Hi Lena, I want a floor-standing six-axis robot arm in next year's catalogue. The buyers are small machine shops that load lathes and mills, stack parts and do some polishing. They have no robot engineer, so their own fitter sets it up and looks after it with hand tools. It has to carry 10 kg, gripper included, at a reach of 1.59 m to the wrist centre, and you should allow for 3 g on that load. The three big axes should do at least 150°/s and the three wrist axes 220°/s. It should swing through at least 300° on its foot, and come back to a point within ±0.1 mm.

Most of these shops own a 250 kg crane, so keep the arm under 200 kg and let it be lifted in one piece. It bolts to the pedestals we already sell, with four M16 on a 320 mm square, and grippers fit the ISO 9409-1-40-4-M6 pattern. It runs from our existing 220 V cabinet. The drives and the stop circuit stay in there, and its cable ends in one size 24B plug. There is coolant mist and grinding dust at the tool, so I want IP54 at the wrist; IP40 will do for the rest. After a weekend switched off it must still know where it is, and ordinary upkeep mustn't make it forget.

We'd build 800 a year, at no more than €7,500 each without the cabinet. As you know, we're a foundry and machine shop. We have no heat-treatment furnace, and only four people for assembly, so they have to be able to work on one arm in parallel.

# The design

**What 10 kg at 1.59 m does to the shoulder**

1. **Load case.** The worst pose is the arm stretched level, with the tool flange 118 mm beyond the wrist centre. I estimate 23.5 kg for the upper arm, 18 for the elbow, 11.5 for the forearm and 2.6 for the wrist. The shoulder then holds 9.81 × (23.5×0.35 + 18×0.74 + 11.5×1.23 + 2.6×1.45 + 10×1.54) = 538 N m. With 3 g on the payload, 2 × 98 × 1.54 = 302 N m comes on top, 840 in all. If the shoulder's own swing causes it, the links add 2 × 9.81 / 1.54 × 35.6 kg m² = 454, which makes 1,294.

2. **Lengths.** The shoulder lies 170 mm ahead of the waist axis, and upper arm and forearm are 700 mm each. The roll axis runs 170 mm above the elbow, so that the elbow motor doesn't block the cables that leave the hollow roll joint at its rear. Reach is 170 + 700 + √(700² + 170²) = 1,590 mm.

3. **One arm, on the side.** A central arm in a forked turret would need a second shoulder bearing, just where the shoulder motor can lie. A side arm, with its middle 137 mm off the centre plane, only has to carry a twist of 42 kg × 9.81 × 0.137 = 56 N m. A closed box section takes that easily.

4. **Elbow motor at the elbow.** Driving the elbow from the shoulder by a linkage would save 3.5 × 9.81 × 0.7 = 24 N m there. It would add rods and pivots and cut into the elbow's travel, so it loses.

5. **Iron below, aluminium above.** Base and turret load no drive with their weight, so they are ductile iron, which is cheap and stiff. The upper arm's casting is about 14 kg in aluminium. Iron with the same walls would add 23 kg, or 79 N m, and the shoulder would need 617 N m against the 568 it has.

**Six drives with little play**

6. **Reducer types.** One arcminute of play at the shoulder moves the wrist 1,420 × 0.00029 = 0.4 mm, so ordinary planetary gearheads are out. The three big axes get cycloidal reducers, whose own bearings carry the links. The wrist axes get light strain wave units of 50 to 1.

7. **Torque and speed.** All motors run at 3,000 rpm and have a brake. I count 0.85 efficiency for cycloidal and 0.7 for strain wave, and cap each value at the reducer's rating.

| Axis | Motor, total ratio | Rated, N m | Needed at rest, N m | Speed |
|---|---|---|---|---|
| Waist | 2 kW, 97.6 | 490 | none | 184°/s |
| Shoulder | 2 kW, 105 | 568 | 538 | 171°/s |
| Elbow | 1 kW, 81 | 218 | 168 | 222°/s |
| Roll | 400 W, 72.9 | 51 | 13 | 247°/s |
| Bend | 200 W, 66.7 | 29.8 | 13 | 270°/s |
| Twist | 200 W, 54.2 | 21 | 10 kg up to 0.21 m off axis | 332°/s |

   The shoulder's peak of 1,500 N m covers the 1,294. The waist turns about 80 kg m² with the arm stretched, and its peak of 1,225 N m brings that to full speed in about 0.2 s.

8. **Wrist motors in the forearm.** A twist motor on the wrist itself would push the flange from 118 to over 210 mm out, and its leads would have to bend through 230°. Both 200 W motors therefore lie in the forearm. Belts take their drive forward, and a pair of mitre gears turns the twist drive into the wrist.

9. **A second bearing at the roll joint.** I estimate a tilting moment of 456 N m there in an emergency stop, and the roll unit is rated at 258. A crossed roller bearing of 70 × 100 × 13 mm beside it takes about half. Its steel seat is ground to the measured stand-out of the parts, so that the two bearings don't strain each other.

**Wires through 330° of waist**

10. **Hollow waist and roll.** A motor on the waist axis would block the middle and leave the cables to wrap round the outside. The waist motor stands behind the axis instead and drives a hollow reducer through a gear pair. Wires lie loose through the waist over 404 mm and through the roll joint over 436 mm, so they twist by 180 / 0.436 = 413° a metre at most. Guard tubes keep them off the spinning parts.

11. **Outside loops at shoulder and elbow.** One sleeved loop passes each joint, and the harness runs inside the upper arm between two saddles.

12. **Position memory.** The big axes' absolute encoders count turns on two lithium cells in the base. The cells feed through diodes, so one can be changed at a time. Leads of at least 260 mm let the battery panel swing out while plugged in. A new roll belt has to pass over the wrist's unplugged leads, and encoders fed from the base would then forget their turns. The roll, bend and twist motors therefore have turn counters that power themselves, with the same data protocol as the others.

**Stopping and lifting it safely**

13. **Stop pins.** Each big axis has one steel pin in a polyurethane buffer, 1.5° beyond its range. At the shoulder the peak torque and the weight give (1,500 + 538) / 0.12 = 17 kN. I estimate near 400 MPa in the pin, of a 750 MPa yield. A full-speed crash bends it, and it is drawn out by a thread in its end.

14. **One lifting thread.** An M12 eye bolt, good for 340 kg, goes into the shoulder drum. With the arm folded the robot should hang upright.

**How 800 a year are made**

- Base and turret: cored sand castings with about 3 mm of stock on most machined faces and 1.2° draft. Milling them from solid would not fit the cost aim.
- Upper arm, elbow housing, forearm and wrist housing: A356 sand castings. We have no furnace, so they go out for T6 treatment before milling.
- Covers: ABS with walls of about 3 mm, injection moulded. One forearm cover fits both sides, which saves a mould.
- Roll ring, hub, bearing seat and cap, tool flange, bearing spacer and waist guard tube: turned C45. Stop blocks: milled C45. Bevel shaft and stop pins: turned 42CrMo4.
- Bevel carrier and roll pulley: turned and milled 6061. Roll guard tube and waist liners: turned acetal.
- Plates, saddles and cable supports: laser-cut steel, bent where needed. One motor plate serves three drives, since their motors share a 60 mm face.
- Gaskets: die-cut NBR. Encoder board: FR4.
- Bought: motors, reducers, belts, the other pulleys, mitre gears, bearings, seals, glands, connector and cells.

**Four people, one arm**

1. Build the turret with its waist reducer, the upper arm, the elbow and the forearm on separate benches. Finish the harnesses there too.
2. Press the guard tube into the base, lower the turret on and screw the reducer from below.
3. Fit the waist and shoulder motors and the shoulder reducer, then the upper arm, elbow and forearm.
4. Pull in the harnesses, join them under the waist and elbow hoods, and close ties and saddles.
5. Fit the twist motor and belt only now, because its place is the way to the cable tie in the forearm's neck.
6. Fit connector and cells, grease, run in, and calibrate on the zero marks. With the arm still at zero, paint a line across each driven belt pulley and the metal beside it, then close the covers. The bend axis' mark lies under a forearm cover.

In service, covers, belts, cells and grease plugs need only hand tools. For a new belt the three wrist axes stand at zero: key, pin and gauge hold the joints on their marks, and the brakes hold the motors. Afterwards the two halves of the painted line must meet again.

**Check against the brief**

- 10 kg at 1.59 m: reach met, load not yet shown. At rest the shoulder needs 538 of 568 N m for a load centred on the tool flange, and 548 with its centre 100 mm further out, all on estimated masses and efficiency. Before release, weigh the links and get the reducer's efficiency; if that takes the margin, the upper arm must get lighter or the motor stronger. This margin is the tightest in the arm, so long holds at full stretch will warm the shoulder motor.
- 3 g on the load: drive torque met, 1,294 of 1,500 N m at the shoulder. The twist axis' peak of 44 N m takes the load up to 44 / 294 = 0.15 m off axis. With the load's centre 100 mm ahead of the flange, the bend axis needs 65 of its 73 N m, so longer grippers need gentler moves. The roll unit's own bearing comes to about 230 of its 258 N m in an emergency stop if the second one takes half; to be tested.
- Speeds: met. The slowest big axis does 171°/s, the slowest wrist axis 247°/s.
- Swing: met, 330°.
- ±0.1 mm: to be tested. At full reach that is 0.2 arcminutes at the waist, so the reducer's lost motion must first be had from its maker.
- Under 200 kg: met on paper. With about 108 kg for base and turret my estimates add up to 164, so the arm is rated at 165 kg. The first one must be weighed.
- One lift: the eye bolt is strong enough; the hanging pose is to be tested.
- Pedestal, tool pattern and 24B plug: met, with 18 mm holes on a 320 mm square, four M6 on a 40 mm circle and one 24B housing. 220 V: the motors suit it, but the cabinet's drives must be checked for 8.5 A at waist and shoulder, three times that at peak, and for the encoders' protocol.
- IP54 wrist, IP40 body: to be tested. The wrist has gaskets and lip seals; the body's hoods have no gaskets. IP40 stops a 1 mm wire, but the turret's weep hole is 7 mm wide and needs a fine screen. The 23 mm roll tube links the forearm to the unsealed elbow, so its wires need a seal.
- Position kept when off and during a cell change: provided for by two cells and the wrist motors' own turn counters; to be tested. After a belt change: provided for by those counters and the painted lines. A bend belt one tooth off would shift the flange by 118 × 5 / (25.5 × 50) = 0.46 mm, but it also puts the line 5 mm out, which the fitter sees. On the right teeth, 0.3 mm of play between belt and pulley would leave 0.03 mm. Whether the zero holds to ±0.1 mm is to be tested.
- Upkeep with hand tools: met, but a new roll belt means unplugging the wrist harness.
- Parallel assembly: met, with four main benches. 800 a year leave 4 × 220 / 800 = 1.1 person-days for each arm; whether that is enough has to be worked out. Grinding the roll bearing's seat and shimming the mitre gears cost skilled time.
- €7,500: not costed; that needs quotes and our own shop hours. Castings, shared motors and plates, and the common forearm cover serve it.

design.py (build123d, millimetres) builds the pieces and their assembly, and ends with product, the parts list, where each made piece names the folder of its shop programs. Its other words: bodies: what moves as one, the first standing still; joins: how the copies of a body hold; joints: a tree, each at 0 in the pose drawn; couples: gears, screws, belts and cables; order: each copy with the way it comes from, and how far; show: about six seconds of the product at work; stands: false if it is held, hung or bolted down; mounted: what a wall, door or bench holds; yearly: how many are made in a year; spec: the ratings, loads, sizes and flows of such a product; drives: what moves each axis; tools: tool points with their payload; unit: two parts of one bought reducer or screw; harnesses: wires and cables with their ends, holds and runs, cut to length. Part 1 of 5:

FILE: design.py
"""Six-axis industrial robot arm: 10 kg at a reach of 1.59 m to the wrist centre. Its controller stands in a cabinet of its own and is left out."""

import math
from bisect import bisect
from collections import namedtuple
from functools import cache
from itertools import accumulate

from build123d import *


# ---- Axes. Zero: upper arm upright, forearm level, flange forward; positive leans back or lifts.
SHOULDER_X, SHOULDER_Z = 170, 495
ARM_LENGTH, ROLL_Z, WRIST_X, FLANGE_Z = 700, 170, 700, -118
POSE = {"waist": 0, "shoulder": 36.5, "elbow": -71, "roll": 0, "bend": -55.5, "twist": 0}
RANGE = {"waist": (-165, 165), "shoulder": (-95, 70), "elbow": (-85, 75), "roll": (-180, 180), "bend": (-115, 115), "twist": (-360, 360)}
PAYLOAD_KG, MASS_KG = 10, 165

# ---- Foundry and machine shop
# The aluminium links are A356-T6: a heat treater solution treats, quenches and ages the castings before they are machined
STOCK = 3  # on the faces of castings that are machined
DRAFT = math.tan(math.radians(1.2))
PRINT = 25  # length of a core print
LEAD = 0.8  # lead-in chamfer of seats and spigots
PLAY = 0.04  # off the diameter of a spigot
GRIP, SLIP, FLOAT = 0.015, 0.02, 0.3  # a thin bearing is tight on the ring that turns (twice so in aluminium) and slides on the other, with room along the axis
EDGE_BREAK = 0.4  # the programs chamfer the open edges of the castings' machined faces; they are drawn square
DIAMOND_LAND, DIAMOND_PLAY, DIAMOND_GRIP, DIAMOND_FLANK = 0.25, 0.02, 0.02, 30  # a diamond pin's lands as a share of its diameter, its head's undersize, its shank's oversize, the angle of its flanks
COVER_WALL = 3
COVER_ROUND, FLUTE_ROUND, SIDE_ROUND = 1.5, 0.8, 3  # inside corners of the covers: between walls, round a screw's head, behind the forearm cover's bevel
PITCH = {3: 0.5, 4: 0.7, 5: 0.8, 6: 1, 8: 1.25, 10: 1.5, 12: 1.75, 14: 2}
CLEAR = {3: 3.4, 4: 4.5, 5: 5.5, 6: 6.6, 8: 9, 10: 11, 14: 15.5}

# ---- Servo motors with brake and absolute encoder
Motor = namedtuple("Motor", "watts torque side corner length pilot pilot_h pcd screw flange shaft shaft_l key key_l plug grams")
MOTOR_2000 = Motor(2000, 6.37, 130, 166, 175, 110, 5, 145, 8, 12, 22, 40, 6, 25, "Mega-Fit 2x3", 8600)
MOTOR_1000 = Motor(1000, 3.18, 80, 104, 140, 70, 3, 90, 6, 8, 19, 35, 6, 22, "Mini-Fit 2x3", 3500)
MOTOR_400 = Motor(400, 1.27, 60, 80, 120, 50, 3, 70, 4, 8, 14, 30, 5, 20, "Mini-Fit 2x3", 1600)
MOTOR_200 = Motor(200, 0.64, 60, 80, 95, 50, 3, 70, 4, 8, 14, 30, 5, 20, "Mini-Fit 2x3", 1200)
SOCKET_X, SOCKET_Y, SOCKET_H = -4, 11, 13  # mouths of the power and encoder sockets on a motor's back
KEY_RISE = {3: 1.2, 4: 1.5, 5: 2, 6: 2.5}  # DIN 6885: a key's height over its shaft

# ---- Cycloidal reducers, from the seat of their case
Cycloid = namedtuple("Cycloid", "ratio flange flange_t spigot output pcd screw sleeve seal teeth bolt bolts motor dowel dowel_at")
SHOULDER_GEAR = Cycloid(105, 186, 24, 156, 132, 172, 8, 35, 52, 14, 14, [(x, side * z) for side in (1, -1) for x, z in ((-30, 38), (0, 42), (30, 38))], MOTOR_2000, 10, (16, 53))
ELBOW_GEAR = Cycloid(81, 138, 20, 112, 100, 126, 6, 30, 47, 12, 10, [(x, side * z) for side in (1, -1) for x, z in ((-23, 33), (0, 36), (23, 33))], MOTOR_1000, 6, (-35, 27))
GEAR_OUT, GEAR_BACK, GEAR_MOTOR, GEAR_NOSE = 39, -26, -50, 30  # output face, back, motor face, end of the input gear
WAIST_RATIO, WAIST_FLANGE, WAIST_FLANGE_T, WAIST_SPIGOT, WAIST_OUTPUT = 32.54, 222, 24, 188, 176
WAIST_CASE_PCD, WAIST_OUT_PCD = 208, 130
WELLS, WELL_D = 0.52, 0.36  # distance and diameter of the two planet gears' wells, as shares of the output's diameter
FACE_GROOVE = (2.8, 1.5)  # width and depth for a cord of 2. The reducers' output faces are flat, and the grooves are milled in the links
DRAIN_Y, DRAIN_Z, DRAIN_D, DRAIN_WAY = -68, 183, 7, 3  # old grease leaves the waist reducer's bore by a channel in the deck, so deep, and a plug in the base's side
DECK_RING, CARRIER_TURN = [(0, 0, 34), (0, DRAIN_Y, 9)], 10  # the O-ring runs round bore and channel, between two of the carrier's screws
BEND_RING, BEND_GROOVE = (56, 1.5), (2.1, 1.15)  # round the screws of the bend output
SCREW_SEAL = (6.7, 11, 1)  # a bonded seal under the screw of each input gear keeps the grease from the motor
MOTOR_RING, MOTOR_RING_GAP = (106, 1.5), 1.2  # under the waist motor's pilot
MODULE, PINION_TEETH, CENTRE_TEETH, BACKLASH = 2, 26, 78, 0.04  # pinion and centre gear come with the reducer, hardened and ground as a pair
PINION_Z, PINION_FACE, PINION_LENGTH, PINION_HUB = 270, 17, 34, 38
WAIST_MOTOR_X = -MODULE * (PINION_TEETH + CENTRE_TEETH) / 2

# ---- Strain wave units of 50 to 1, from the seat of their flange toward the output
Wave = namedtuple("Wave", "flange flange_z pcd count screw front front_z back back_z output output_z output_pcd output_count output_screw shaft")
ROLL_GEAR = Wave(115, (0, 9), 102, 12, 4, 90, 17, 90, -27.5, 76, 21, 57, 12, 4, 35)
BEND_FLANGE_T = 8
BEND_GEAR = Wave(96, (-BEND_FLANGE_T, 0), 88, 12, 3, 78, 21, 70, -12, 62, 25, 48, 8, 4, 16)
TWIST_GEAR = Wave(76, (0, 8), 68, 8, 3, 61, 35, 48, -28, 52, 38, 38, 8, 3, 13)
WAVE_RATIO = 50
# A second crossed roller bearing, as stiff as the roll unit's own, takes half the forearm's tilting moment: 230 N m each in an emergency stop
ROLL_BEARING, ROLL_BEARING_X, ROLLER_PCD, ROLLER_D = (70, 100, 13), 138, 84.2, 4.9

# ---- HTD 5M belts: teeth of the driven pulley and of the belt
BELT_PITCH, BELT_W, BELT_BACK, BELT_LAND, MOTOR_TEETH = 5, 9, 1.17, 0.57, 24
BELT_TOOTH = [(0.6, 1.9), (1.3, 1.25), (1.6, 0)]
ROLL_BELT, BEND_BELT, TWIST_BELT = (35, 51), (32, 73), (26, 101)
GROOVE_R, GROOVE_DEPTH, GROOVE_FLARE, GROOVE_TIP = 1.65, 2.16, 6, 0.5  # root radius, depth, angle of the flanks, radius at the tips
PULLEY_FACE, PULLEY_FLANGE, PULLEY_HUB, PULLEY_HUB_L = 11, 1.2, 28, 7
PLATE_T, PLATE_EAR, PLATE_SLOT = 4, (20, 38), 8  # slotted motor plate
MITRE_MODULE, MITRE_TEETH, MITRE_FACE, MITRE_BACK, MITRE_BORE = 1.5, 20, 7, 30, 10
MITRE_SHIM = (MITRE_BORE, 16, 0.5)  # behind each mitre gear; the fitter sets backlash and bearing pattern with packs of 0 to 1 in steps of 0.1
MITRE_SHOULDER = MITRE_BACK + MITRE_SHIM[2]

# ---- Hard stops of the three main axes, both ways. A pin of tempered 42CrMo4 in a polyurethane buffer meets a block or a cast lug just beyond the controller's range.
# The drive's peak torque and the arm's weight stress it to 400 MPa at most, of a yield of 750. In a crash its free end, which is thinner than its seat, takes the arm's energy by bending.
# Each pin is open to view, slides in its seat behind a screw and a wide washer
StopPin = namedtuple("StopPin", "d seat out buffer wall r")  # diameter, depth of its seat, free length, length and wall of its buffer, distance from the axis
WAIST_PIN, SHOULDER_PIN, ELBOW_PIN = StopPin(20, 44, 38, 30, 8, 167), StopPin(22, 48, 38, 30, 5, 123), StopPin(18, 44, 31, 20, 5, 90)
PIN_STEP, PIN_THREAD, PIN_BOSS_WALL, KEEPER, KEEPER_GAP = 3, 8, 12, (5.3, 15, 1), 5.5
BUFFER_GRIP, OVERRUN = 0.5, 1.5  # the undersize of a buffer's bore; degrees from the end of the range to the stop
STOP, STOP_TOP, STOP_CORNER, STOP_POCKET, STOP_SCREWS = (52, 22, 22), 28, 3, 4, [(-10, 1), (10, 1)]

# ---- Zero marks: at the zero of axes 1 to 4 a key enters a slot in both links; axis 5 takes a pin, and axis 6 a gauge on the flange's dowel hole
ZERO_KEY, ZERO_PIN, ZERO_DEPTH = 8, 4, 4
ZERO_PIN_R, ZERO_SCREW = 43, 5  # the pin's distance from the bend axis; it passes through a thread whose screw shuts the belt's room

# ---- Base
FOOT, FOOT_T, ANCHORS = 380, 14, 320
ANCHOR_D, ANCHOR_SEAT, ANCHOR_PAD, FOOT_DOWELS, FOOT_DOWEL_D = 18, 36, 3, [(0, -172), (0, 172)], 12
BASE_R, BASE_TOP, BASE_WALL = 145, 248, 6
DECK_UNDER, DECK_TOP = 176, 192
BOX_X, BOX_Y, BOX_TOP, BOX_MID = -310, 75, 142, 74
PANEL_X, PANEL_T = -250, 4
CONNECTOR_PLATE, CONNECTOR_SCREWS, CONNECTOR_HOLES = (144, 128), (124, 108), (130, 32)
PANEL, PANEL_SCREWS = (112, 124), (98, 110)
CONNECTOR_WINDOW, PANEL_WINDOW = (110, 80, 12), (78, 104, 8.5)
CELL_D, CELL_L, CELL_V, CLAMP_SPAN = 18.5, 50.5, -21, 58
BOARD, BOARD_V, BOARD_SPAN, STANDOFF_L = (70, 40), 29, 62, 10
GASKET_T, GASKET_GAP = 1, 0.8  # flat gaskets, as cut and as squeezed
WAIST_TUBE = (45, 40, 46, 49, 126)  # outside, bore, press seat, collar, height over the deck
LINER_WALL, LINER_L, LINER_COLLAR = 2, 68, 4
BEAD_H, BEAD_LAND, BEAD_AT = 0.4, 1.5, 62.5  # a liner's snap bead: height over the tube's bore, width of its crest, distance from the collar
BEAD_GROOVE_D, BEAD_GROOVE_W, BEAD_GROOVE_AT = WAIST_TUBE[1] + 1, 5, BEAD_AT - 0.3
WAIST_LUG_X, WAIST_LUG_TOP, WAIST_LUG_WALL = 178, 240, 8  # the waist's stop is a hollow buttress on the front

# ---- Turret
RING_R, RING_Z, RING_TOP = 158, 250, 269
SKIRT_R, SKIRT_TOP, TURRET_WALL = 153, 372, 6
TURRET_DECK, CENTRE_BEARING_Z, WAIST_SEAL_Z = 312, 288, 301
DRUM_R, DRUM_NEAR, DRUM_FAR, SHOULDER_CAP_H = 102, -95, 129, 42
TAIL_R, TAIL_LENGTH, TAIL_ANGLE = 56, 128, 236  # cable way of the shoulder motor
FEED_RIB_R, FEED_RIB_W, FEED_RIB_ANGLES = 90.5, 20, (0, 112)  # ribs inside the drum feed its rim from the bulkhead as the casting freezes
SLOPE_ANGLE, SLOPE_OFF = 39, 98  # the hood's seat, and its distance from the shoulder axis
# Column rows: z, rear x, front x, half width, rear and front corner radius
COLUMN = [(274, -120, 110, 70, 50, 62), (290, -164, 132, 88, 50, 74), (310, -196, 146, 93, 50, 78), (330, -198, 156, 93, 50, 74), (355, -198, 173, 93, 50, 66),
          (380, -198, 193, 93, 50, 58), (400, -198, 213, 93, 50, 56), (430, -198, 226, 93, 50, 56), (500, -198, 226, 93, 50, 56), (570, -198, 200, 93, 50, 56)]
SKIRT_BLEND = [(284, 149, 122), (305, 153, 120), (325, 159, 116), (346, 168, 106), (368, 179, 84)]  # the blend of skirt and column: z, front x, radius
HOOD_BRIM, HOOD_FOOT, HOOD_TOP, HOOD_H = (-390, -76, 90, 50, 40), (-377, -79, 78, 26), (-283, -212, 74, 26), 112  # from, to, half width, corner
HOOD_SCREWS = [(s, side * v) for side in (1, -1) for s, v in ((-383, 36), (-330, 84), (-220, 84), (-115, 84))]
WAIST_GLAND = (15, -157, 335)
GLAND_BOSS_R, GLAND_HOLE_R, GLAND_PLATE_R, GLAND_PLATE_T, GLAND_PCD = 51, 32, 49, 4, 84
GLAND_THREAD, GLAND_H, CONDUIT_D = 40, 38, 31
LUG, LUG_Y, LUG_R = (163, 370), -88, 13  # tapped for the user's cable clip
# The robot is craned by an M12 eye bolt, DIN 580 (340 kg along its shank), which then comes out. With the shoulder at -6 and the elbow at -85 degrees it hangs upright from this seat
LIFT_EYE, LIFT_THREAD = (108, -23, 600), (12, 21)
SHOULDER_STOP_ANGLE, SHOULDER_STOP_R, SHOULDER_STOP_Y = -33.75, 107, -60
REAR_STOP = (18, 30, 87)  # thickness, height and length of the rib behind the arm, which ends short of the pin's keeper screw
WEEP_X, WEEP_SCREW_Z = 132, 261  # the screw in the front of the ring comes out to clear a hole that drains the turret into the base's tub

# ---- Upper arm, x along it and z toward its back. Outlines run round circles: x, z, radius (negative: hollow).
ARM_IN, ARM_PARTING, ARM_CREASE, ARM_OUT, ARM_WALL = -96, -102, -167, -178, 9
ARM = [(0, 0, 105), (400, -750, -737), (455, -340, -325), (700, 0, 85), (690, 12, 90), (260, -2157, 2300), (50, -8, 142)]
ARM_FACE = [(0, 0, 96), (392, -716, -719), (445, -318, -320), (700, 3, 75), (688, 14, 81), (260, -2157, 2293), (50, -8, 135)]
SHOULDER_POCKET = [(-3, 3, 82), (122, 40, 24), (70, 45, 68), (25, 20, 95)]
ELBOW_POCKET = [(703, 0, 60), (680, 14, 62), (638, 48, 30)]
POCKET_FLOOR, POCKET_DEEP, BOLT_SEAT, TUNNEL = -160, -139, -154, (106, 618)
ARM_BOSSES = [(196, 29), (196, 90), (563, 27), (563, 88)]  # tapped pads for the user's fittings
ARM_FLUTE = ((190, 58), (390, 65), (587, 56), 13, 4.5)  # start, middle, end, half width, depth
ARM_PLUGS = [(-51, -12), (662, 0)]
SADDLES, SADDLE_SPAN, SADDLE_DEPTH, SADDLE_T = [(158, 58), (597, 56)], 68, 30.4, 4

# ---- Elbow housing, x along the forearm. Rows: x, bottom, top, half width, fullness
NOSE_X, ROLL_SEAT_X, ROLL_WALL_X, ROLL_PAD_X, ROLL_BELT_X = 151, 115, 92, 56, 75.25
ELBOW_ROWS = [(-135, 108, 268, 82, 3.2), (-90, 94, 271, 86, 3.1), (-30, 88, 273, 88, 2.9), (30, 87, 272, 87, 2.7), (80, 88, 266, 83, 2.4), (118, 95, 253, 76, 2.1), (140, 102, 240, 69, 2), (154, 104, 236, 66, 2)]
ELBOW_DRUM_R, ELBOW_CAP_R, ELBOW_FAR, ELBOW_CAP_H, ELBOW_WALL = 71, 85, 25, 89, 7
ELBOW_WEB = [(0, 0, 87), (147, 22, -60), (112, 125, 26), (-46, 125, 26)]
ELBOW_FLARE = [(74, -62, 96, 41), (92, -68, 118, 46), (106, -72, 131, 53), (126, -74, 141, 62)]  # the blend of web and body: z, rear x, front x, near side
ELBOW_RIM, ELBOW_RIM_ANGLE = (-54, 189), 51  # the hood's seat
ELBOW_HOOD = [(-24, 0, 84), (-38, -20, 66), (38, -20, 66), (24, 0, 84), (38, 20, 66), (-38, 20, 66)]
ELBOW_MOUTH = [(-24, 0, 71), (-38, -20, 53), (38, -20, 53), (45, 0, 55), (38, 20, 53), (-38, 20, 53)]
ELBOW_DOME = [(0, 0, 0), (14, 3, -1), (28, 9, -3), (41, 18, -5), (51, 30, -6), (57, 43, -6), (60, 57, -6)]  # height, inset, shift
ELBOW_HOOD_SCREWS = [(s, side * v) for side in (1, -1) for s, v in ((-93, 43), (0, 79.5), (93, 43))]
ELBOW_GLAND = (16, -100, 182)
ELBOW_PADS = [(45, 276), (106, 263)]  # x and height of the mounting pads on top
ELBOW_STOP = (38.5, -57, 84, -12)  # x, y, z, angle
ELBOW_LUG_R, ELBOW_LUG_W, ELBOW_LUG_Y = 98, 28, -79  # the folding stop under the drum
ELBOW_BOSS, ELBOW_BOSS_R = (-20, -59, 93), 8  # tapped for the user's cable clip
BELT_WINDOW, WINDOW_THREAD = (79, 85, 186), 25  # through it the roll belt is seen and its tension gauged
BELT_ROOM = 68  # milled round the roll pulley, 5 clear of the belt's back
RING_X, RING_D, RING_WEB_X = 152, 130, 160  # the black ring on the roll reducer
ROLL_TUBE, ROLL_TUBE_PCD = (27, 23, 28, 46, 63), 38  # outside, bore, pilot, flange, rear end

# ---- Forearm, about the roll axis. Rows: x, half height, half width, fullness
NECK_X, NECK_SEAT_X, NECK_PCD, NECK_PILOT = 166, 184, 108, 80
NECK = [(163, 64, 64, 2), (180, 64, 64, 2), (196, 58, 58, 2), (216, 49, 49, 2), (250, 46, 46, 2), (330, 45, 46, 2.3), (395, 45, 51, 2.6), (440, 49, 62, 3.2), (480, 54, 66, 4), (540, 56, 65, 4.5)]
NECK_ROOM = [(135, 32, 32, 2), (216, 33, 32, 2), (260, 38, 35, 2), (330, 38, 35, 2.3), (395, 38, 40, 2.6), (440, 40, 51, 3.2), (478, 43, 54, 4), (505, 43, 54, 4)]
NECK_FLUTE = [(188, 62, 11), (212, 47, 12), (250, 42, 13), (330, 42, 14), (395, 47, 15), (432, 57, 15), (444, 66, 15)]  # x, floor, half width
FORK_Y, FORK_GAP, THROAT_X, FORK_RIM, FORK_SEAT, FORK_PAD = 70, 39.5, 628, 10, 51, 55
SIDE = [(501, 0, 51), (566, 241, 300), (700, 0, 59), (566, -241, 300)]
SIDE_TOP = [(512, 0, 32), (590, 240, 283), (700, 0, 43), (590, -240, 283)]
SIDE_SCREWS = [(486, 43), (574, 54), (678, 54), (754, 0), (678, -54), (574, -54), (486, -43)]
SIDE_COVER_H, WRIST_BELT_Y = 20, 71.7
TIE_BAR_X = 470

# ---- Wrist, about its centre
BARREL_R, BARREL_FAR_R, BARREL_NEAR, BARREL_FAR, BARREL_FLOOR, CUFF_R, CUFF_Z = 46, 38, -36, 28.5, 20, 38, -65  # the barrel narrows toward the bend reducer's bright rim
WRIST_BEARING_Z, WRIST_SEAL, BEVEL_SEAL = 20.5, (50, 68, 8), (12, 25, 5)  # lip seals of the greased gear room
TOOL_D, TOOL_PCD, TOOL_SPIGOT, TOOL_RECESS = 56, 40, 50, 25  # ISO 9409-1-40-4-M6
SHAFT_BEARINGS, SHAFT_D, SHAFT_END, SHAFT_KEYS = (32, 49), 12, 85, [(10, 3, 10, 23), (12, 4, 16, 75)]  # keys: shaft, width, length, middle

# ---- Bent cable supports
STRAP_T, STRAP_CORNER, BRACKET_LEG, BRACKET_SCREWS = 3, 2, 11.5, [(0, -8), (0, 8)]
HANGER_H, POST_H, PLUG_POST_H, TIE_BAR_L, TIE_BAR_RISE = 122, 152, 164, 62, 39
TRAY_H, TRAY_LEG, TRAY_WING = 158, 13.5, 53  # the elbow's tie bracket lies under the wrist plugs, and has a wing toward the gland
TIE_END = 10  # each tie goes round a neck, so far from the support's free end
HANGER_NECKS, POST_NECKS, PLUG_NECKS, TRAY_NECKS = (TIE_END, 50), (TIE_END, 60), (TIE_END, 92), (TIE_END, 74, 96)


# ======== Frames and sketch helpers ========

def polar(r, angle, x=0, y=0):
    return x + r * math.cos(math.radians(angle)), y + r * math.sin(math.radians(angle))


def ring(pcd, count, start=0):
    return [polar(pcd / 2, start + 360 * k / count) for k in range(count)]


def corners(w, h, x=0, y=0):
    return [(x + i * w / 2, y + j * h / 2) for i, j in ((-1, -1), (1, -1), (1, 1), (-1, 1))]


def flipped(spots):
    return [(u, -v) for u, v in spots]


def above(z, x=0, y=0):
    return Plane((x, y, z), (1, 0, 0), (0, 0, 1))


def below(z, x=0, y=0):
    return Plane((x, y, z), (1, 0, 0), (0, 0, -1))


def near(y, x=0, z=0):
    return Plane((x, y, z), (1, 0, 0), (0, -1, 0))


def far(y, x=0, z=0):
    return Plane((x, y, z), (1, 0, 0), (0, 1, 0))


def ahead(x, z=0, y=0):
    return Plane((x, y, z), (0, 1, 0), (1, 0, 0))


def behind(x, z=0, y=0):
    return Plane((x, y, z), (0, -1, 0), (-1, 0, 0))


def radial(r, angle, y, x=0, z=0):
    """A plane that touches a drum about y."""
    (u, v), (du, dv) = polar(r, angle, x, z), polar(1, angle)
    return Plane((u, y, v), (0, 1, 0), (du, 0, dv))


UPPER = Pos(SHOULDER_X, 0, SHOULDER_Z) * Rot(0, -90 - POSE["shoulder"], 0)
ELBOW = UPPER * Pos(ARM_LENGTH, 0, 0) * Rot(0, 90 - POSE["elbow"], 0)
FORE = ELBOW * Pos(0, 0, ROLL_Z)
WRIST = FORE * Pos(WRIST_X, 0, 0) * Rot(0, -90 - POSE["bend"], 0)


def sloping(x, z, angle):
    along, rise = polar(1, angle)
    return Plane((x, 0, z), (along, 0, rise), (-rise, 0, along))


SLOPE = sloping(*polar(SLOPE_OFF, 90 + SLOPE_ANGLE, SHOULDER_X, SHOULDER_Z), SLOPE_ANGLE)
RIM = sloping(*ELBOW_RIM, ELBOW_RIM_ANGLE)
UP = (Align.CENTER, Align.CENTER, Align.MIN)
DOWN = (Align.CENTER, Align.CENTER, Align.MAX)


def outline(circles, inset=0):
    """Arcs and tangents that run anticlockwise round circles (x, y, r)."""
    circles = [(Vector(x, y), r - inset) for x, y, r in circles]
    if len(circles) == 1:
        return Wire.make_circle(circles[0][1], Plane(circles[0][0], (0, 1, 0), (0, 0, 1)))
    pairs = list(zip(circles, circles[1:] + circles[:1]))
    normals = [math.degrees(math.atan2((b - a).Y, (b - a).X) - math.acos((p - q) / (b - a).length)) for (a, p), (b, q) in pairs]
    edges = []
    for k, ((a, p), (b, q)) in enumerate(pairs):
        start, sweep_angle = normals[k - 1], (normals[k] - normals[k - 1]) % math.copysign(360, p)
        edges.append(Edge.make_three_point_arc(*(polar(p, start + f * sweep_angle, a.X, a.Y) for f in (0, 0.5, 1))))
        edges.append(Edge.make_line(polar(p, normals[k], a.X, a.Y), polar(q, normals[k], b.X, b.Y)))
    return Wire(edges)


def oblong(u0, u1, half, r, r1=None):
    """Circles of a rounded rectangle."""
    r1 = r1 or r
    return [(u0 + r, r - half, r), (u1 - r1, r1 - half, r1), (u1 - r1, half - r1, r1), (u0 + r, half - r, r)]


def crowned(u0, u1, half, r, r1=None):
    """Circles of a rounded rectangle whose ends have draft from a parting at v = 0."""
    r1 = r1 or r
    a, b, c, d = oblong(u0 + 1.5 * DRAFT * (half - r), u1 - 3 * DRAFT * (half - r1), half, r, r1)
    return [(u0 + r, 0, r), a, b, (u1 - r1, 0, r1), c, d]


def layered(plane, layers, ruled=True):
    """A solid through outlines: (height over the plane, circles, inset)."""
    return Solid.make_loft([plane.offset(h) * outline(circles, inset) for h, circles, inset in layers], ruled)


def stepped(plane, circles, steps, ruled=True):
    """A solid through one outline at (height, inset)."""
    return layered(plane, [(h, circles, inset) for h, inset in steps], ruled)


def turned(plane, profile):
    """A solid of revolution about the plane's normal: (radius, height), and a corner radius where there is a third number."""
    with BuildSketch(mode=Mode.PRIVATE) as half:
        Polygon(*(p[:2] for p in profile), align=None)
        for r, h, corner in (p for p in profile if len(p) == 3):
            fillet(half.vertices().sort_by_distance((r, h))[0], corner)
    return plane * Solid.revolve(Plane.YZ * half.face(), 360, Axis.Z)


def oval(x, z0, z1, half, n):
    """A section across x with draft from y = 0; n is 2 for an ellipse and grows as it gets square."""
    edges, mid, high = [], (z0 + z1) / 2, (z1 - z0) / 2
    for side in (1, -1):
        lean, turns = 1.5 * DRAFT * half, [k * math.pi / 400 for k in range(401)]
        rise = [math.sin(t) ** (2 / n) if 0 < k < 400 else 0 for k, t in enumerate(turns)]
        fine = [Vector(x, side * half * r, mid + (high - lean * r) * math.copysign(abs(math.cos(t)) ** (2 / n), math.cos(t))) for t, r in zip(turns, rise)]
        run = [0, *accumulate((b - a).length for a, b in zip(fine, fine[1:]))]
        spots = [(bisect(run, s := run[-1] * k / 12) - 1, s) for k in range(1, 12)]
        points = [fine[0], *(fine[i] + (fine[i + 1] - fine[i]) * ((s - run[i]) / (run[i + 1] - run[i])) for i, s in spots), fine[-1]]
        ways = [Vector(0, way * side * half, -lean).normalized() * (run[-1] / 12) for way in (1, -1)]
        edges.append(Edge.make_spline(points, ways, parameters=list(range(13)), scale=False))
    return Wire(edges)


def even(rows, count=22):
    """Rows at even steps of their first number, on curves that never overshoot the given rows."""
    steps = [b[0] - a[0] for a, b in zip(rows, rows[1:])]
    rates = [[(v - u) / h for u, v in zip(a, b)] for a, b, h in zip(rows, rows[1:], steps)]
    slopes = [rates[0], *([2 * p * q / (p + q) if p * q > 0 else 0 for p, q in zip(a, b)] for a, b in zip(rates, rates[1:])), rates[-1]]
    out = []
    for i in range(count):
        s, k = i * sum(steps) / (count - 1), 0
        while k < len(steps) - 1 and s > steps[k]:
            s, k = s - steps[k], k + 1
        t, h = s / steps[k], steps[k]
        out.append([(1 + 2 * t) * (1 - t) ** 2 * a + t * (1 - t) ** 2 * h * p + t * t * (3 - 2 * t) * b + t * t * (t - 1) * h * q for a, b, p, q in zip(rows[k], rows[k + 1], slopes[k], slopes[k + 1])])
    return out


def flowing(rows):
    return Solid.make_loft([oval(*row) for row in even(rows)])


def column(rows, inset=0):
    return layered(Plane.XY, [(z, crowned(*plan), inset) for z, *plan in even(rows, 30)], ruled=False)


def under(plane, height):
    """All that lies under a sloping seat, ridged along the parting for draft."""
    section = Wire.make_polygon([(-600, v, n) for v, n in ((-200, -600), (200, -600), (200, height - 100 * DRAFT), (0, height + 100 * DRAFT), (-200, height - 100 * DRAFT))])
    return plane * Solid.extrude(Face(section), (1200, 0, 0))


def peg(plane, r, h0, h1, taper=0):
    """A cylinder on the plane's normal, or a cone that is narrower by taper at h1."""
    return turned(plane, [(0, h0), (r, h0), (r - taper, h1), (0, h1)])


def slab(plane, circles, h0, h1):
    return Solid.extrude(plane.offset(h0) * Face(outline(circles)), plane.z_dir * (h1 - h0))


def half_section(profile):
    """The face that a round piece is revolved from: (radius, z)."""
    return Face(Wire.make_polygon([(0, r, z) for r, z in profile]))


def blend(part, radius):
    """Rounds the edges along which the last feature meets the rest."""
    fillet(part.edges(Select.NEW), radius)


# A machined seat: its floor, its diameter or (width, height, corner), and how high it is cleared. A fit is finished to H7 and gets a lead-in.
Seat = namedtuple("Seat", "name plane size height fit", defaults=[False])
# Holes that go down from a plane: "drill", "ream", "jig ream" (down to a 118 degree point), "tap", or "spot" (a flat-bottomed counterbore). through: they end in the open. run_out: pitches of core hole under a blind thread.
Holes = namedtuple("Holes", "name plane spots d depth kind through pitch run_out", defaults=["tap", False, None, 3])
# A closed groove in a plane, whose middle line runs round circles
Groove = namedtuple("Groove", "name plane line width depth")


def hole_profile(holes):
    r, depth = holes.d / 2, holes.depth
    if holes.through or holes.kind == "spot":
        return [(0, 0), (r, 0), (r, -depth), (0, -depth)]
    if holes.kind == "jig ream":
        return [(0, 0), (r, 0), (r, -depth), (0, -depth - r * math.tan(math.radians(31)))]
    pitch = holes.pitch or PITCH.get(holes.d)
    core, extra = {"tap": (r - (pitch or 0) / 2, holes.run_out * (pitch or 0)), "ream": (r - 0.1, 1.5), "drill": (r, 0)}[holes.kind]
    step = [(core, -depth), (core, -depth - extra)] if extra else []
    return [(0, 0), (r, 0), (r, -depth), *step, (0, -depth - extra - core * math.tan(math.radians(20)))]


def cutters(feature):
    """The solids that a machined feature takes away."""
    if isinstance(feature, Holes):
        hole = Solid.revolve(half_section(hole_profile(feature)), 360, Axis.Z)
        return [feature.plane.location * Pos(u, v) * hole for u, v in feature.spots]
    if isinstance(feature, Groove):
        _, plane, line, width, depth = feature
        return [Solid.extrude(plane * Face(outline(line, -width / 2), [outline(line, width / 2)]), plane.z_dir * -depth)]
    if isinstance(feature.size, tuple):
        w, h, r = feature.size
        return [slab(feature.plane, oblong(-w / 2, w / 2, h / 2, r), 0, feature.height)]
    r, h = feature.size / 2, feature.height
    mouth = [(r, h - LEAD), (r + LEAD, h)] if feature.fit else [(r, h)]
    return [turned(feature.plane, [(0, 0), (r, 0), *mouth, (0, h)])]


def machine(features):
    """Cuts seats and holes into the part that is being built."""
    for feature in features:
        add(cutters(feature), mode=Mode.SUBTRACT, clean=False)


def tapped(plane, spots, d, depth, pitch=None):
    """The threads of a bought unit."""
    return [{"male": False, "d": d, "pitch": pitch or PITCH[d], "from": list(plane.from_local_coords((u, v, 0))), "to": list(plane.from_local_coords((u, v, -depth)))} for u, v in spots]


def clocked(plane, angle):
    return Plane(plane.location * Rot(0, 0, angle))


def outward(spot):
    """A place on a face, with its x pointing away from the face's middle."""
    return Pos(*spot) * Rot(0, 0, math.degrees(math.atan2(spot[1], spot[0])))


def zero_slot(face, angle, r0, r1, width=ZERO_KEY):
    """A radial slot for the zeroing key, in a face whose origin is on the axis."""
    return Seat("zero slot", Plane(face.location * Rot(0, 0, angle) * Pos((r0 + r1) / 2, 0, -ZERO_DEPTH)), (r1 - r0, width, 0.42 * width), ZERO_DEPTH, True)


def earth_cuts(seat, spot_face=0):
    """The bare seat and the thread of a link's earth screw."""
    return [Holes("seat of the earth screw", seat.offset(spot_face), [(0, 0)], 16, spot_face, "spot")] * bool(spot_face) + [Holes("earth screw", seat, [(0, 0)], 5, 8)]


def buffer_r(pin):
    return pin.d / 2 + pin.wall


def seat_r(pin):
    return pin.d / 2 + PIN_STEP


def keeper(pin):
    return [(seat_r(pin) + KEEPER_GAP, 0)]


def pin_cuts(pin, face):
    return [Seat("seat of the stop pin", face.offset(-pin.seat), 2 * seat_r(pin), pin.seat, True), Holes("keeper of the stop pin", face, keeper(pin), 5, 12)]


def lug_half(pin, angle):
    """Half the width of a lug whose flank the buffer meets so many degrees from its middle."""
    return round(polar(pin.r, angle)[1] - buffer_r(pin), 1)


def pitch_radius(teeth):
    return teeth * BELT_PITCH / (2 * math.pi)


def centres(belt):
    """The distance of the shafts at which a belt is taut."""
    r1, r2, c = pitch_radius(MOTOR_TEETH), pitch_radius(belt[0]), 100
    for _ in range(12):
        a = math.asin((r1 - r2) / c)
        c = (belt[1] * BELT_PITCH - r1 * (math.pi + 2 * a) - r2 * (math.pi - 2 * a)) / (2 * math.cos(a))
    return c


# ======== Castings: the skin with its stock, less the core, less what is machined ========

# ---- Base
WAIST_OUT_SCREWS, WAIST_DOWEL = ring(WAIST_OUT_PCD, 9), [polar(WAIST_OUT_PCD / 2, 180)]
CARRIER_SEAT = clocked(above(DECK_TOP), CARRIER_TURN)
WAIST_LUG_HALF = lug_half(WAIST_PIN, 180 - RANGE["waist"][1] - OVERRUN)
CONNECTOR_SEAT, PANEL_SEAT = behind(BOX_X, BOX_MID), near(-BOX_Y, PANEL_X, BOX_MID)
BASE_BRACKET, BASE_EARTH = clocked(below(DECK_UNDER, 38), 180), below(DECK_UNDER, -58, 49)
WAIST_DRAIN, WEEP_HOLE = near(-BASE_R, 0, DRAIN_Z), near(-BASE_R - 2, 20, DECK_TOP + 2)
BASE_CUTS = [
    Seat("foot", below(0, -60), (560, 440, 40), 6),
    Seat("underside of the deck", below(DECK_UNDER), 246, 6),
    Holes("anchor holes", below(0), corners(ANCHORS, ANCHORS), ANCHOR_D, FOOT_T + 4, "drill", True),
    Holes("dowel holes of the foot", below(0), FOOT_DOWELS, FOOT_DOWEL_D, FOOT_T, "ream", True),
    Holes("tie hanger", BASE_BRACKET, BRACKET_SCREWS, 4, 8),
    *earth_cuts(BASE_EARTH),
    Seat("top rim", above(BASE_TOP), 330, 6),
    Seat("top of the pilot", above(DECK_TOP + 5), 200, 6),
    Seat("pilot of the waist reducer", above(DECK_TOP), WAIST_OUTPUT, 5, True),
    Seat("grease way round the guard tube", above(DECK_TOP - DRAIN_WAY), WAIST_TUBE[3] + 9, DRAIN_WAY),
    Seat("grease channel", above(DECK_TOP - DRAIN_WAY, 0, DRAIN_Y + 21), (DRAIN_D + 1.5, 51, 4), DRAIN_WAY),
    Seat("seat of the guard tube", above(DECK_UNDER - 1), WAIST_TUBE[2], DECK_TOP - DRAIN_WAY - DECK_UNDER + 1, True),
    Groove("groove of the output's O-ring", above(DECK_TOP), DECK_RING, *FACE_GROOVE),
    zero_slot(above(BASE_TOP), 90, BASE_R - 12, BASE_R + 6),
    Holes("carrier screws", CARRIER_SEAT, WAIST_OUT_SCREWS, CLEAR[10], DECK_TOP - DECK_UNDER, "drill", True),
    Holes("carrier dowel", CARRIER_SEAT, WAIST_DOWEL, 8, 10, "ream"),
    Holes("grease outlet", above(DECK_TOP), [(0, DRAIN_Y)], DRAIN_D, DECK_TOP - DRAIN_Z + 2, "drill"),
    Holes("seats of the anchor nuts", above(FOOT_T + 5), corners(ANCHORS, ANCHORS), ANCHOR_SEAT, 4, "spot"),
    Seat("connector face", CONNECTOR_SEAT, (220, 210, 40), 8),
    Seat("connector window", CONNECTOR_SEAT.offset(-18), CONNECTOR_WINDOW, 18),
    Holes("connector plate", CONNECTOR_SEAT, corners(*CONNECTOR_SCREWS), 5, 10),
    Seat("panel face", near(-BOX_Y, PANEL_X - 12, BOX_MID), (140, 230, 40), 8),
    Seat("battery window", PANEL_SEAT.offset(-15), PANEL_WINDOW, 15),
    Holes("battery panel", PANEL_SEAT, corners(*PANEL_SCREWS), 4, 8.5),
    Holes("seat of the drain plug", WAIST_DRAIN.offset(3), [(0, 0)], 14, 3, "spot"),
    Holes("waist drain", WAIST_DRAIN, [(0, 0)], DRAIN_D, BASE_R + DRAIN_Y + 4, "drill"),
    Holes("waist drain plug", WAIST_DRAIN, [(0, 0)], 8, 10, "tap", False, 1),
    Holes("weep hole of the tub", WEEP_HOLE, [(0, 0)], DRAIN_D, 20, "drill"),
]


@cache
def base_skin():
    top = BASE_TOP + STOCK
    with BuildPart() as base:
        add(stepped(Plane.XY, oblong(-FOOT / 2, FOOT / 2, FOOT / 2, 30), [(-STOCK, 0), (FOOT_T - 2, 0.5), (FOOT_T, 2.5)]))
        add(turned(Plane.XY, [(0, 0), (BASE_R + 20, 0), (BASE_R + 20, FOOT_T - 1), (BASE_R + 5, FOOT_T + 2, 8), (BASE_R, top), (0, top)]))
        add(stepped(Plane.XY, oblong(BOX_X - 5, -100, BOX_Y + 5, 8), [(-STOCK, 0), (BOX_TOP - 2, 3), (BOX_TOP, 5)]))  # connector box
        add(stepped(Plane.XY, oblong(120, WAIST_LUG_X, WAIST_LUG_HALF, 6), [(2, -5), (WAIST_LUG_TOP - 1.5, 0), (WAIST_LUG_TOP, 1.5)]))  # buttress
        for x, y in corners(ANCHORS, ANCHORS):
            add(peg(above(0, x, y), 23, 2, FOOT_T + ANCHOR_PAD, 1.5))
        for angle in (45, 135, 225, 315):  # gussets toward the anchors
            add(layered(Plane.XY.rotated((0, 0, angle)), [(FOOT_T - 4, oblong(130, 202, 6, 4), 0), (110, oblong(130, 146, 4, 3), 0)]))
    return base.part


@cache
def base_cores():
    inner = BASE_R - BASE_WALL
    with BuildPart() as lower:
        add(turned(Plane.XY, [(0, -STOCK - PRINT), (inner + 3, -STOCK - PRINT), (inner + 5, -STOCK), (inner + 1.5, DECK_UNDER + 4, 8), (91, DECK_UNDER + 4, 4), (82, DECK_UNDER - STOCK), (20, DECK_UNDER - STOCK), (20, DECK_TOP + STOCK), (0, DECK_TOP + STOCK)]))
        add(slab(clocked(Plane.XY, -90), oblong(70, 160, 10, 3), DECK_UNDER - 2, DECK_TOP), mode=Mode.SUBTRACT)  # rib round the drain
        add(slab(ahead(0, BOX_MID - 3), oblong(-66, 71, 64, 12), BOX_X + 15, -110))
        add(stepped(Plane.XY, oblong(120, WAIST_LUG_X, WAIST_LUG_HALF, 10), [(-STOCK - PRINT, BASE_WALL - 3), (-STOCK, BASE_WALL - 5), (DECK_UNDER - 6, BASE_WALL - 1)]))  # inside the buttress
        add(stepped(Plane.XY, oblong(inner, WAIST_LUG_X, WAIST_LUG_HALF, 12), [(DECK_UNDER - 8, BASE_WALL), (WAIST_LUG_TOP - WAIST_LUG_WALL, WAIST_LUG_WALL)]))
    with BuildPart() as upper:
        add(turned(Plane.XY, [(0, DECK_TOP + STOCK), (85, DECK_TOP + STOCK), (85, DECK_TOP + 7), (96, DECK_TOP + 7), (99, DECK_TOP - 2, 4), (inner, DECK_TOP - 2, 6), (inner, BASE_TOP + STOCK), (inner - 2, BASE_TOP + STOCK + PRINT), (0, BASE_TOP + STOCK + PRINT)]))
    return [lower.part, upper.part]


def make_base():
    with BuildPart() as base:
        add(base_skin())
        add(base_cores(), mode=Mode.SUBTRACT)
        machine(BASE_CUTS)
    return base.part


# ---- What the shoulder and the elbow share: a bulkhead between reducer and motor, and a gland boss
def motor_bracket(gear, x, z, turn):
    """The foot of the cable support that stands along a motor."""
    return Plane(far(DRUM_NEAR - GEAR_MOTOR, x, z).location * Rot(0, 0, 180 - turn) * Pos(-gear.motor.side / 2 - 16, 0))


def bulkhead_cuts(gear, x, z, turn, face):
    seat, motor = near(DRUM_NEAR, x, z), gear.motor
    back = far(DRUM_NEAR - GEAR_MOTOR, x, z)
    return [
        Seat("face of the reducer", seat, 1.25 * gear.flange, 6),
        Seat("pilot of the reducer", seat.offset(GEAR_BACK - 3), gear.spigot, 3 - GEAR_BACK, True),
        Seat("seat of the shaft seal", seat.offset(GEAR_BACK - 11), gear.seal, 8, True),
        Seat("way of the input gear", seat.offset(GEAR_MOTOR - 4), gear.sleeve + 5, GEAR_BACK - GEAR_MOTOR - 7),
        Holes("case screws", seat, ring(gear.pcd, 16), gear.screw, 18),
        Seat("face of the motor", back, face, 6),
        Seat("pilot of the motor", back.offset(-motor.pilot_h - 1), motor.pilot, motor.pilot_h + 1, True),
        Holes("motor screws", back, ring(motor.pcd, 4, 45 - turn), motor.screw, 15),
        Holes("cable support", motor_bracket(gear, x, z, turn), BRACKET_SCREWS, 4, 8),
        Holes("grease port", back, [polar(motor.side / 2 + 8, 180 - turn)], 8, GEAR_BACK - GEAR_MOTOR - 3, "tap", True, 1),
    ]


def bulkhead_core(gear, x, z):
    r, hole = gear.spigot / 2 - STOCK, gear.sleeve / 2 - 1
    return turned(near(DRUM_NEAR, x, z), [(0, GEAR_MOTOR - 10), (hole, GEAR_MOTOR - 10), (hole, GEAR_BACK), (r, GEAR_BACK, 3), (r, STOCK), (r - 2, STOCK + PRINT), (0, STOCK + PRINT)])


def gland_cuts(seat):
    return [Seat("face of the gland plate", seat, 2 * GLAND_BOSS_R + 10, 6), Holes("gland plate", seat, ring(GLAND_PCD, 4), 4, 9)]


def gland_core(seat, depth):
    return turned(seat, [(0, -depth), (GLAND_HOLE_R + 4, -depth), (GLAND_HOLE_R, -14), (GLAND_HOLE_R, STOCK), (GLAND_HOLE_R - 2, STOCK + PRINT), (0, STOCK + PRINT)])


# ---- Turret
SHOULDER_CAP = [(0, 0, DRUM_R), (*polar(138, -TAIL_ANGLE - 41.5), -35), (*polar(TAIL_LENGTH, -TAIL_ANGLE), TAIL_R), (*polar(138, -TAIL_ANGLE + 41.5), -35)]
SHOULDER_CAP_SCREWS = [*(polar(DRUM_R - 6, -TAIL_ANGLE + a) for a in (56, 124, -124, -56)), polar(TAIL_LENGTH + TAIL_R - 6, -TAIL_ANGLE)]
DRUM = far(0, SHOULDER_X, SHOULDER_Z)
HOOD_SEAT, UNDER_STOCK = SLOPE.shift_origin(SLOPE.from_local_coords((-258, 0))), 5.5
CAP_SEAT, CAP_ROOM = far(DRUM_FAR, SHOULDER_X - 8, SHOULDER_Z - 24), (250, 282, 60)
CAP_RELIEF = oblong(-CAP_ROOM[0] / 2, CAP_ROOM[0] / 2, CAP_ROOM[1] / 2, CAP_ROOM[2])
WAIST_GLAND_SEAT = clocked(near(WAIST_GLAND[1], WAIST_GLAND[0], WAIST_GLAND[2]), 45)
SHOULDER_STOP_SEAT = clocked(radial(SHOULDER_STOP_R, SHOULDER_STOP_ANGLE, SHOULDER_STOP_Y, SHOULDER_X, SHOULDER_Z), 180)
SHOULDER_REACH = STOP[1] / 2 + buffer_r(SHOULDER_PIN)  # from the middle of a block to the pin that meets it
SHOULDER_PIN_ANGLE = SHOULDER_STOP_ANGLE + math.degrees(math.asin(SHOULDER_REACH / SHOULDER_PIN.r)) - 90 - RANGE["shoulder"][0] + OVERRUN
REAR_STOP_S = -lug_half(SHOULDER_PIN, SHOULDER_PIN_ANGLE + RANGE["shoulder"][1] + OVERRUN - SLOPE_ANGLE) - 2 * buffer_r(SHOULDER_PIN)
WAIST_PIN_SEAT = clocked(below(RING_Z, -WAIST_PIN.r), -60)  # in an ear under the motor
WAIST_EAR = [(-WAIST_PIN.r, 0, seat_r(WAIST_PIN) + PIN_BOSS_WALL), (-135, -38, 10), (-135, 38, 10)]
TURRET_EARTH, WEEP_SCREW, SHOULDER_ZERO = above(TURRET_DECK, -22, -50), ahead(RING_R, WEEP_SCREW_Z), 210
TURRET_BRACKET, PLUG_POST = clocked(above(TURRET_DECK, 0, 39), -90), clocked(above(TURRET_DECK, 4, -52), 90)
LIFT_SEAT = above(LIFT_EYE[2], *LIFT_EYE[:2])
WAIST_CASE_SCREWS, WAIST_PILOT_Z = ring(WAIST_CASE_PCD, 8, 22.5), TURRET_DECK - MOTOR_2000.pilot_h - MOTOR_RING_GAP
WAIST_FILL = above(TURRET_DECK, -24, 52)

TURRET_CUTS = [
    Seat("underside", below(RING_Z), 2 * RING_R + 30, 8),
    Seat("underside of the ear", WAIST_PIN_SEAT, 66, 8),
    Seat("pilot of the waist reducer", below(RING_Z + 16), WAIST_SPIGOT, 16, True),
    Seat("roof over the centre gear", below(CENTRE_BEARING_Z), 170, CENTRE_BEARING_Z - RING_Z - 16),
    Seat("seat of the centre bearing", below(CENTRE_BEARING_Z + 10 + FLOAT), 78 + SLIP, 10 + FLOAT, True),
    Seat("seat of the tube seal", below(WAIST_SEAL_Z + 7), 62, WAIST_SEAL_Z - CENTRE_BEARING_Z - 4, True),
    Seat("relief over the inner ring", below(CENTRE_BEARING_Z + 11), 72, 1),
    Seat("way of the guard tube", below(TURRET_DECK + 4), 50, TURRET_DECK - WAIST_SEAL_Z - 3),
    Holes("waist case screws", below(RING_Z), WAIST_CASE_SCREWS, 8, 17, "tap", True),
    *pin_cuts(WAIST_PIN, WAIST_PIN_SEAT),
    Holes("weep hole", below(RING_Z), [(WEEP_X, 0)], DRAIN_D, 17, "drill", True),
    zero_slot(below(RING_Z), -90, BASE_R - 12, RING_R + 5),
    Seat("face of the waist motor", above(TURRET_DECK, -68), (208, 135, 25.5), 6),
    Seat("pilot of the waist motor", above(WAIST_PILOT_Z, WAIST_MOTOR_X), MOTOR_2000.pilot, TURRET_DECK - WAIST_PILOT_Z, True),
    Holes("waist motor screws", above(TURRET_DECK, WAIST_MOTOR_X), ring(MOTOR_2000.pcd, 4, 45), 8, 15, run_out=2),
    Holes("waist grease inlet", WAIST_FILL, [(0, 0)], 8, TURRET_DECK - CENTRE_BEARING_Z, "tap", True, 1),
    *(Holes("tie post", seat, BRACKET_SCREWS, 4, 7) for seat in (TURRET_BRACKET, PLUG_POST)),
    *earth_cuts(TURRET_EARTH),
    *bulkhead_cuts(SHOULDER_GEAR, SHOULDER_X, SHOULDER_Z, TAIL_ANGLE, 179),
    *gland_cuts(WAIST_GLAND_SEAT),
    zero_slot(near(DRUM_NEAR, SHOULDER_X, SHOULDER_Z), SHOULDER_ZERO, DRUM_R - 9, DRUM_R + 23),
    Holes("user's boss", near(LUG_Y, *LUG), [(0, 0)], 6, 12),
    Seat("seat of the lifting eye", LIFT_SEAT, 66, 4),
    Holes("lifting eye", LIFT_SEAT, [(0, 0)], *LIFT_THREAD, run_out=2),
    Seat("rim of the drum", CAP_SEAT, CAP_ROOM, 6),
    Holes("shoulder cap", DRUM.offset(DRUM_FAR), SHOULDER_CAP_SCREWS, 4, 8),
    Seat("seat of the hood", HOOD_SEAT, (366, 260, 40), 8),
    Holes("hood", SLOPE, HOOD_SCREWS, 4, 8),
    Seat("face of the rear stop", Plane(SLOPE.location * Pos(REAR_STOP_S + 17, -75)), (34, 60, 8.5), REAR_STOP[1] + 2),
    Seat("ledge of the stop block", Plane(SHOULDER_STOP_SEAT.location * Pos(0, -4)), (STOP[0] + 14, STOP[1] + 8.2, 4.2), 9),
    Holes("stop block", SHOULDER_STOP_SEAT, STOP_SCREWS, 8, 15, run_out=2),
    Holes("way to the weep hole", WEEP_SCREW, [(0, 0)], 6, RING_R - WEEP_X - 1, "tap", True),
]


@cache
def turret_skin():
    with BuildPart(mode=Mode.PRIVATE) as skirt:
        add(turned(Plane.XY, [(0, RING_Z - UNDER_STOCK), (RING_R, RING_Z - UNDER_STOCK), (RING_R, RING_TOP, 2), (SKIRT_R, RING_TOP + 3, 3), (SKIRT_R, SKIRT_TOP, 24), (0, SKIRT_TOP + 5)]))
        add(turned(clocked(WAIST_GLAND_SEAT, 135), [(0, -110), (20, -110), (GLAND_BOSS_R + 2, -80, 20), (GLAND_BOSS_R, STOCK), (0, STOCK)]))
        blend(skirt, 5)
        add(under(SLOPE, -3), mode=Mode.INTERSECT)
        add(stepped(CAP_SEAT, CAP_RELIEF, [(-2, -1.5), (40, -3)]), mode=Mode.SUBTRACT)
    with BuildPart() as turret:
        add(column(COLUMN))
        add(peg(DRUM, DRUM_R - 0.5, -DRUM_FAR, DRUM_FAR - 2))
        blend(turret, 15)
        add(under(SLOPE, 2), mode=Mode.INTERSECT)
        add(turned(DRUM, [(0, -DRUM_FAR - STOCK), (DRUM_R + 0.3, -DRUM_FAR - STOCK), (DRUM_R + 2.8, 0), (DRUM_R + 0.3, DRUM_FAR + STOCK), (0, DRUM_FAR + STOCK)]))
        split(bisect_by=far(DRUM_NEAR - STOCK))
        add(skirt.part)
        add(layered(Plane.XY, [(z, [(x - r, 0, r)], 0) for z, x, r in SKIRT_BLEND], ruled=False))
        add(stepped(DRUM, [(0, 0, DRUM_R - 0.3), *SHOULDER_CAP[1:]], [(30, -1.8), (DRUM_FAR + STOCK - 0.5, 0)]))  # tail
        add(turned(near(0, *LUG), [(0, 10), (LUG_R + 1.7, 10), (LUG_R, -LUG_Y, 3), (0, -LUG_Y)]))
        add(slab(Plane.XY, WAIST_EAR, RING_Z - UNDER_STOCK, TURRET_DECK))
        pad = Plane(near(0, SHOULDER_X, SHOULDER_Z).location * Rot(0, 0, SHOULDER_STOP_ANGLE) * Pos(0, -3.5))
        add(stepped(pad, oblong(DRUM_R - 10, SHOULDER_STOP_R + STOP_POCKET, 15.5, 4), [(-3, 1), (0, -1.9), (88, 0)]))  # the pad of the stop block runs on to the parting
        rib = clocked(near(0, SLOPE.origin.X, SLOPE.origin.Z), SLOPE_ANGLE)
        add(stepped(rib, oblong(REAR_STOP_S - REAR_STOP[0], REAR_STOP_S + 1.5, REAR_STOP[1], 4), [(-3, 1), (0, -1.9), (REAR_STOP[2], 0)]))
        add(stepped(near(0, LIFT_EYE[0], LIFT_EYE[2] - 24), oblong(-16, 16, 26, 3), [(-3, 1), (0, -0.9), (16 - LIFT_EYE[1], 0)]))  # pad of the lifting eye
    return turret.part


@cache
def turret_cores():
    inner, floor, deck = SKIRT_R - TURRET_WALL, RING_Z + 17, TURRET_DECK + STOCK
    with BuildPart() as core:
        add(column(COLUMN, TURRET_WALL + 1.5) & under(SLOPE, -13) & slab(Plane.XY, oblong(-170, 300, 200, 1), deck - 12, 565))
        add(turned(Plane.XY, [(0, floor), (inner, floor, 6), (inner, SKIRT_TOP - TURRET_WALL, 18), (0, SKIRT_TOP - TURRET_WALL)]) & under(SLOPE, -14))
        add(stepped(CAP_SEAT, CAP_RELIEF, [(-14, -1.5 - TURRET_WALL), (40, -3 - TURRET_WALL)]), mode=Mode.SUBTRACT)
        add(turned(DRUM, [(0, -60), (DRUM_R - 4, -60), (DRUM_R - 6, DRUM_FAR - 13, 5), (0, DRUM_FAR - 13)]))
        add(stepped(DRUM, SHOULDER_CAP, [(50, 12), (DRUM_FAR + STOCK, 12), (DRUM_FAR + STOCK + PRINT, 14)]))
        add(gland_core(WAIST_GLAND_SEAT, 75))
        add(peg(DRUM, DRUM_R + 3.5, DRUM_NEAR - 10, DRUM_NEAR - GEAR_MOTOR + STOCK), mode=Mode.SUBTRACT)  # bulkhead
        for angle in FEED_RIB_ANGLES:
            add(slab(clocked(DRUM, -angle), oblong(FEED_RIB_R, DRUM_R + 2, FEED_RIB_W / 2, 3), DRUM_NEAR - GEAR_MOTOR, DRUM_FAR - 6), mode=Mode.SUBTRACT)
        add(turned(Plane.XY, [(0, RING_Z), (99, RING_Z), (97, deck - 16, 6), (72, deck), (0, deck)]), mode=Mode.SUBTRACT)  # gear housing
        add(slab(Plane.XY, oblong(-220, -34, 73, 20), deck - 25, deck), mode=Mode.SUBTRACT)  # motor deck
        add(peg(above(0, WAIST_MOTOR_X), 40, RING_Z, deck - 10), mode=Mode.SUBTRACT)
        add(peg(near(LUG_Y, *LUG), LUG_R - 2, -28, 0), mode=Mode.SUBTRACT)
        add(slab(Plane.XY, crowned(-177, 41, 71, 25), deck, 560))  # mouth under the hood
        add(turned(Plane.XY, [(0, RING_Z - 30), (91, RING_Z - 30), (91, RING_Z + 13), (82, RING_Z + 13), (82, CENTRE_BEARING_Z - STOCK, 3), (22, CENTRE_BEARING_Z - STOCK), (22, deck + 5), (0, deck + 5)]))
        add(turned(above(0, WAIST_MOTOR_X), [(0, RING_Z + 9), (32, RING_Z + 9, 3), (32, deck + 5), (0, deck + 5)]))  # room of the pinion
        add(bulkhead_core(SHOULDER_GEAR, SHOULDER_X, SHOULDER_Z))
    return [core.part]


def make_turret():
    with BuildPart() as turret:
        add(turret_skin())
        add(turret_cores(), mode=Mode.SUBTRACT)
        machine(TURRET_CUTS)
    return turret.part


# ---- Upper arm
def round_wells(g):
    """The middle line of the output's O-ring, which leaves the screws outside the grease."""
    return [(x, 0, WELL_D * g.output / 2 + FACE_GROOVE[0]) for x, _ in ring(WELLS * g.output, 2)]


def hub_cuts(gear, x):
    face = DRUM_NEAR - GEAR_OUT
    return [
        Seat("room of the reducer", far(face + 4, x), gear.flange + 4, ARM_IN - face - 4),
        Seat("pilot of the output", far(face, x), gear.output, 4, True),
        Groove("groove of the output's O-ring", far(face, x), round_wells(gear), *FACE_GROOVE),
        Holes("output screws", far(face, x), gear.bolts, CLEAR[gear.bolt], face - POCKET_FLOOR, "drill", True),
        Holes("seats of the output screws", near(POCKET_FLOOR - 1, x), gear.bolts, 2 * gear.bolt + 5, BOLT_SEAT - POCKET_FLOOR + 1, "spot"),  # each three run into one recess
        Holes("output dowel", far(face, x), flipped([gear.dowel_at]), gear.dowel, gear.dowel + 3, "jig ream"),
    ]


SADDLE_SCREWS = [(x, z + side * SADDLE_SPAN / 2) for x, z in SADDLES for side in (-1, 1)]
STOP_U = ELBOW_STOP[0] * math.cos(math.radians(ELBOW_STOP[3])) + ELBOW_STOP[2] * math.sin(math.radians(ELBOW_STOP[3]))  # from the elbow axis along its block
ELBOW_PIN_ANGLE = ELBOW_STOP[3] + math.degrees(math.acos((STOP_U - STOP[0] / 2 - buffer_r(ELBOW_PIN)) / ELBOW_PIN.r)) - 90 + RANGE["elbow"][1] + OVERRUN
ARM_PINS = [(pin, clocked(far(ARM_IN, *polar(pin.r, angle, x)), -angle - 55)) for pin, angle, x in ((SHOULDER_PIN, SHOULDER_PIN_ANGLE, 0), (ELBOW_PIN, ELBOW_PIN_ANGLE, ARM_LENGTH))]
ARM_HUMP = [(*polar(r, ELBOW_PIN_ANGLE + turn, ARM_LENGTH), seat_r(ELBOW_PIN) + PIN_BOSS_WALL) for r, turn in ((58, -42), (ELBOW_PIN.r, 0), (72, 42))]  # round the elbow's stop pin
ARM_EARTH = near(POCKET_DEEP + 0.5, 629, 33)  # deep in the elbow's pocket
ARM_CUTS = [
    Seat("inner face", far(ARM_IN, 340, 18), (960, 300, 40), 6),
    *hub_cuts(SHOULDER_GEAR, 0),
    *hub_cuts(ELBOW_GEAR, ARM_LENGTH),
    *(cut for pin, face in ARM_PINS for cut in pin_cuts(pin, face)),
    zero_slot(far(ARM_IN), 90 - SHOULDER_ZERO, DRUM_R - 12, DRUM_R + 18),
    zero_slot(far(ARM_IN, ARM_LENGTH), 180, ELBOW_DRUM_R + 4, ELBOW_LUG_R + 26),
    *earth_cuts(ARM_EARTH, 10),
    Holes("seats of the grease plugs", near(POCKET_FLOOR - 1), ARM_PLUGS, 15, 3, "spot"),
    Holes("grease ports", near(POCKET_FLOOR + 2), ARM_PLUGS, 8, DRUM_NEAR - GEAR_OUT - POCKET_FLOOR - 2, "tap", True, 1),
    Holes("seats of the saddle screws", near(ARM_OUT - 1), SADDLE_SCREWS, 10, 2, "spot"),
    Holes("saddle screws", near(ARM_OUT + 1), SADDLE_SCREWS, CLEAR[4], ARM_WALL, "drill", True),
    Holes("user's pads", near(ARM_OUT - 1.5), ARM_BOSSES, 6, ARM_WALL + 2, "tap", True),
]


@cache
def upper_arm_skin():
    with BuildPart() as arm:
        add(layered(near(0), [(-ARM_IN - 2, ARM, 1), (-ARM_PARTING, ARM, 0), (-ARM_CREASE, ARM, 1.4), (-ARM_OUT - 1.5, ARM_FACE, -3.5), (-ARM_OUT, ARM_FACE, 0)]))
        (x0, z0), (xm, zm), (x1, z1), half, depth = ARM_FLUTE
        r = (half ** 2 + depth ** 2) / (2 * depth)
        path = Edge.make_three_point_arc((x0 - 10, ARM_OUT - r - 0.4, z0), (xm, ARM_OUT - r + depth, zm), (x1 + 10, ARM_OUT - r - 0.4, z1))
        sweep(Face(Wire.make_circle(r, Plane(path @ 0, x_dir=(path % 0).cross(Vector(0, 0, 1)), z_dir=path % 0))), path, mode=Mode.SUBTRACT)
        add(stepped(near(0), ARM_HUMP, [(-ARM_IN - 2, 1), (-ARM_PARTING, 0), (ELBOW_PIN.seat - ARM_IN + 2, 1), (-ARM_CREASE - 5, 20)]))
        for x, z in ARM_BOSSES:
            add(peg(near(ARM_OUT, x, z), 14, -3, 1.5, 1))
    return arm.part
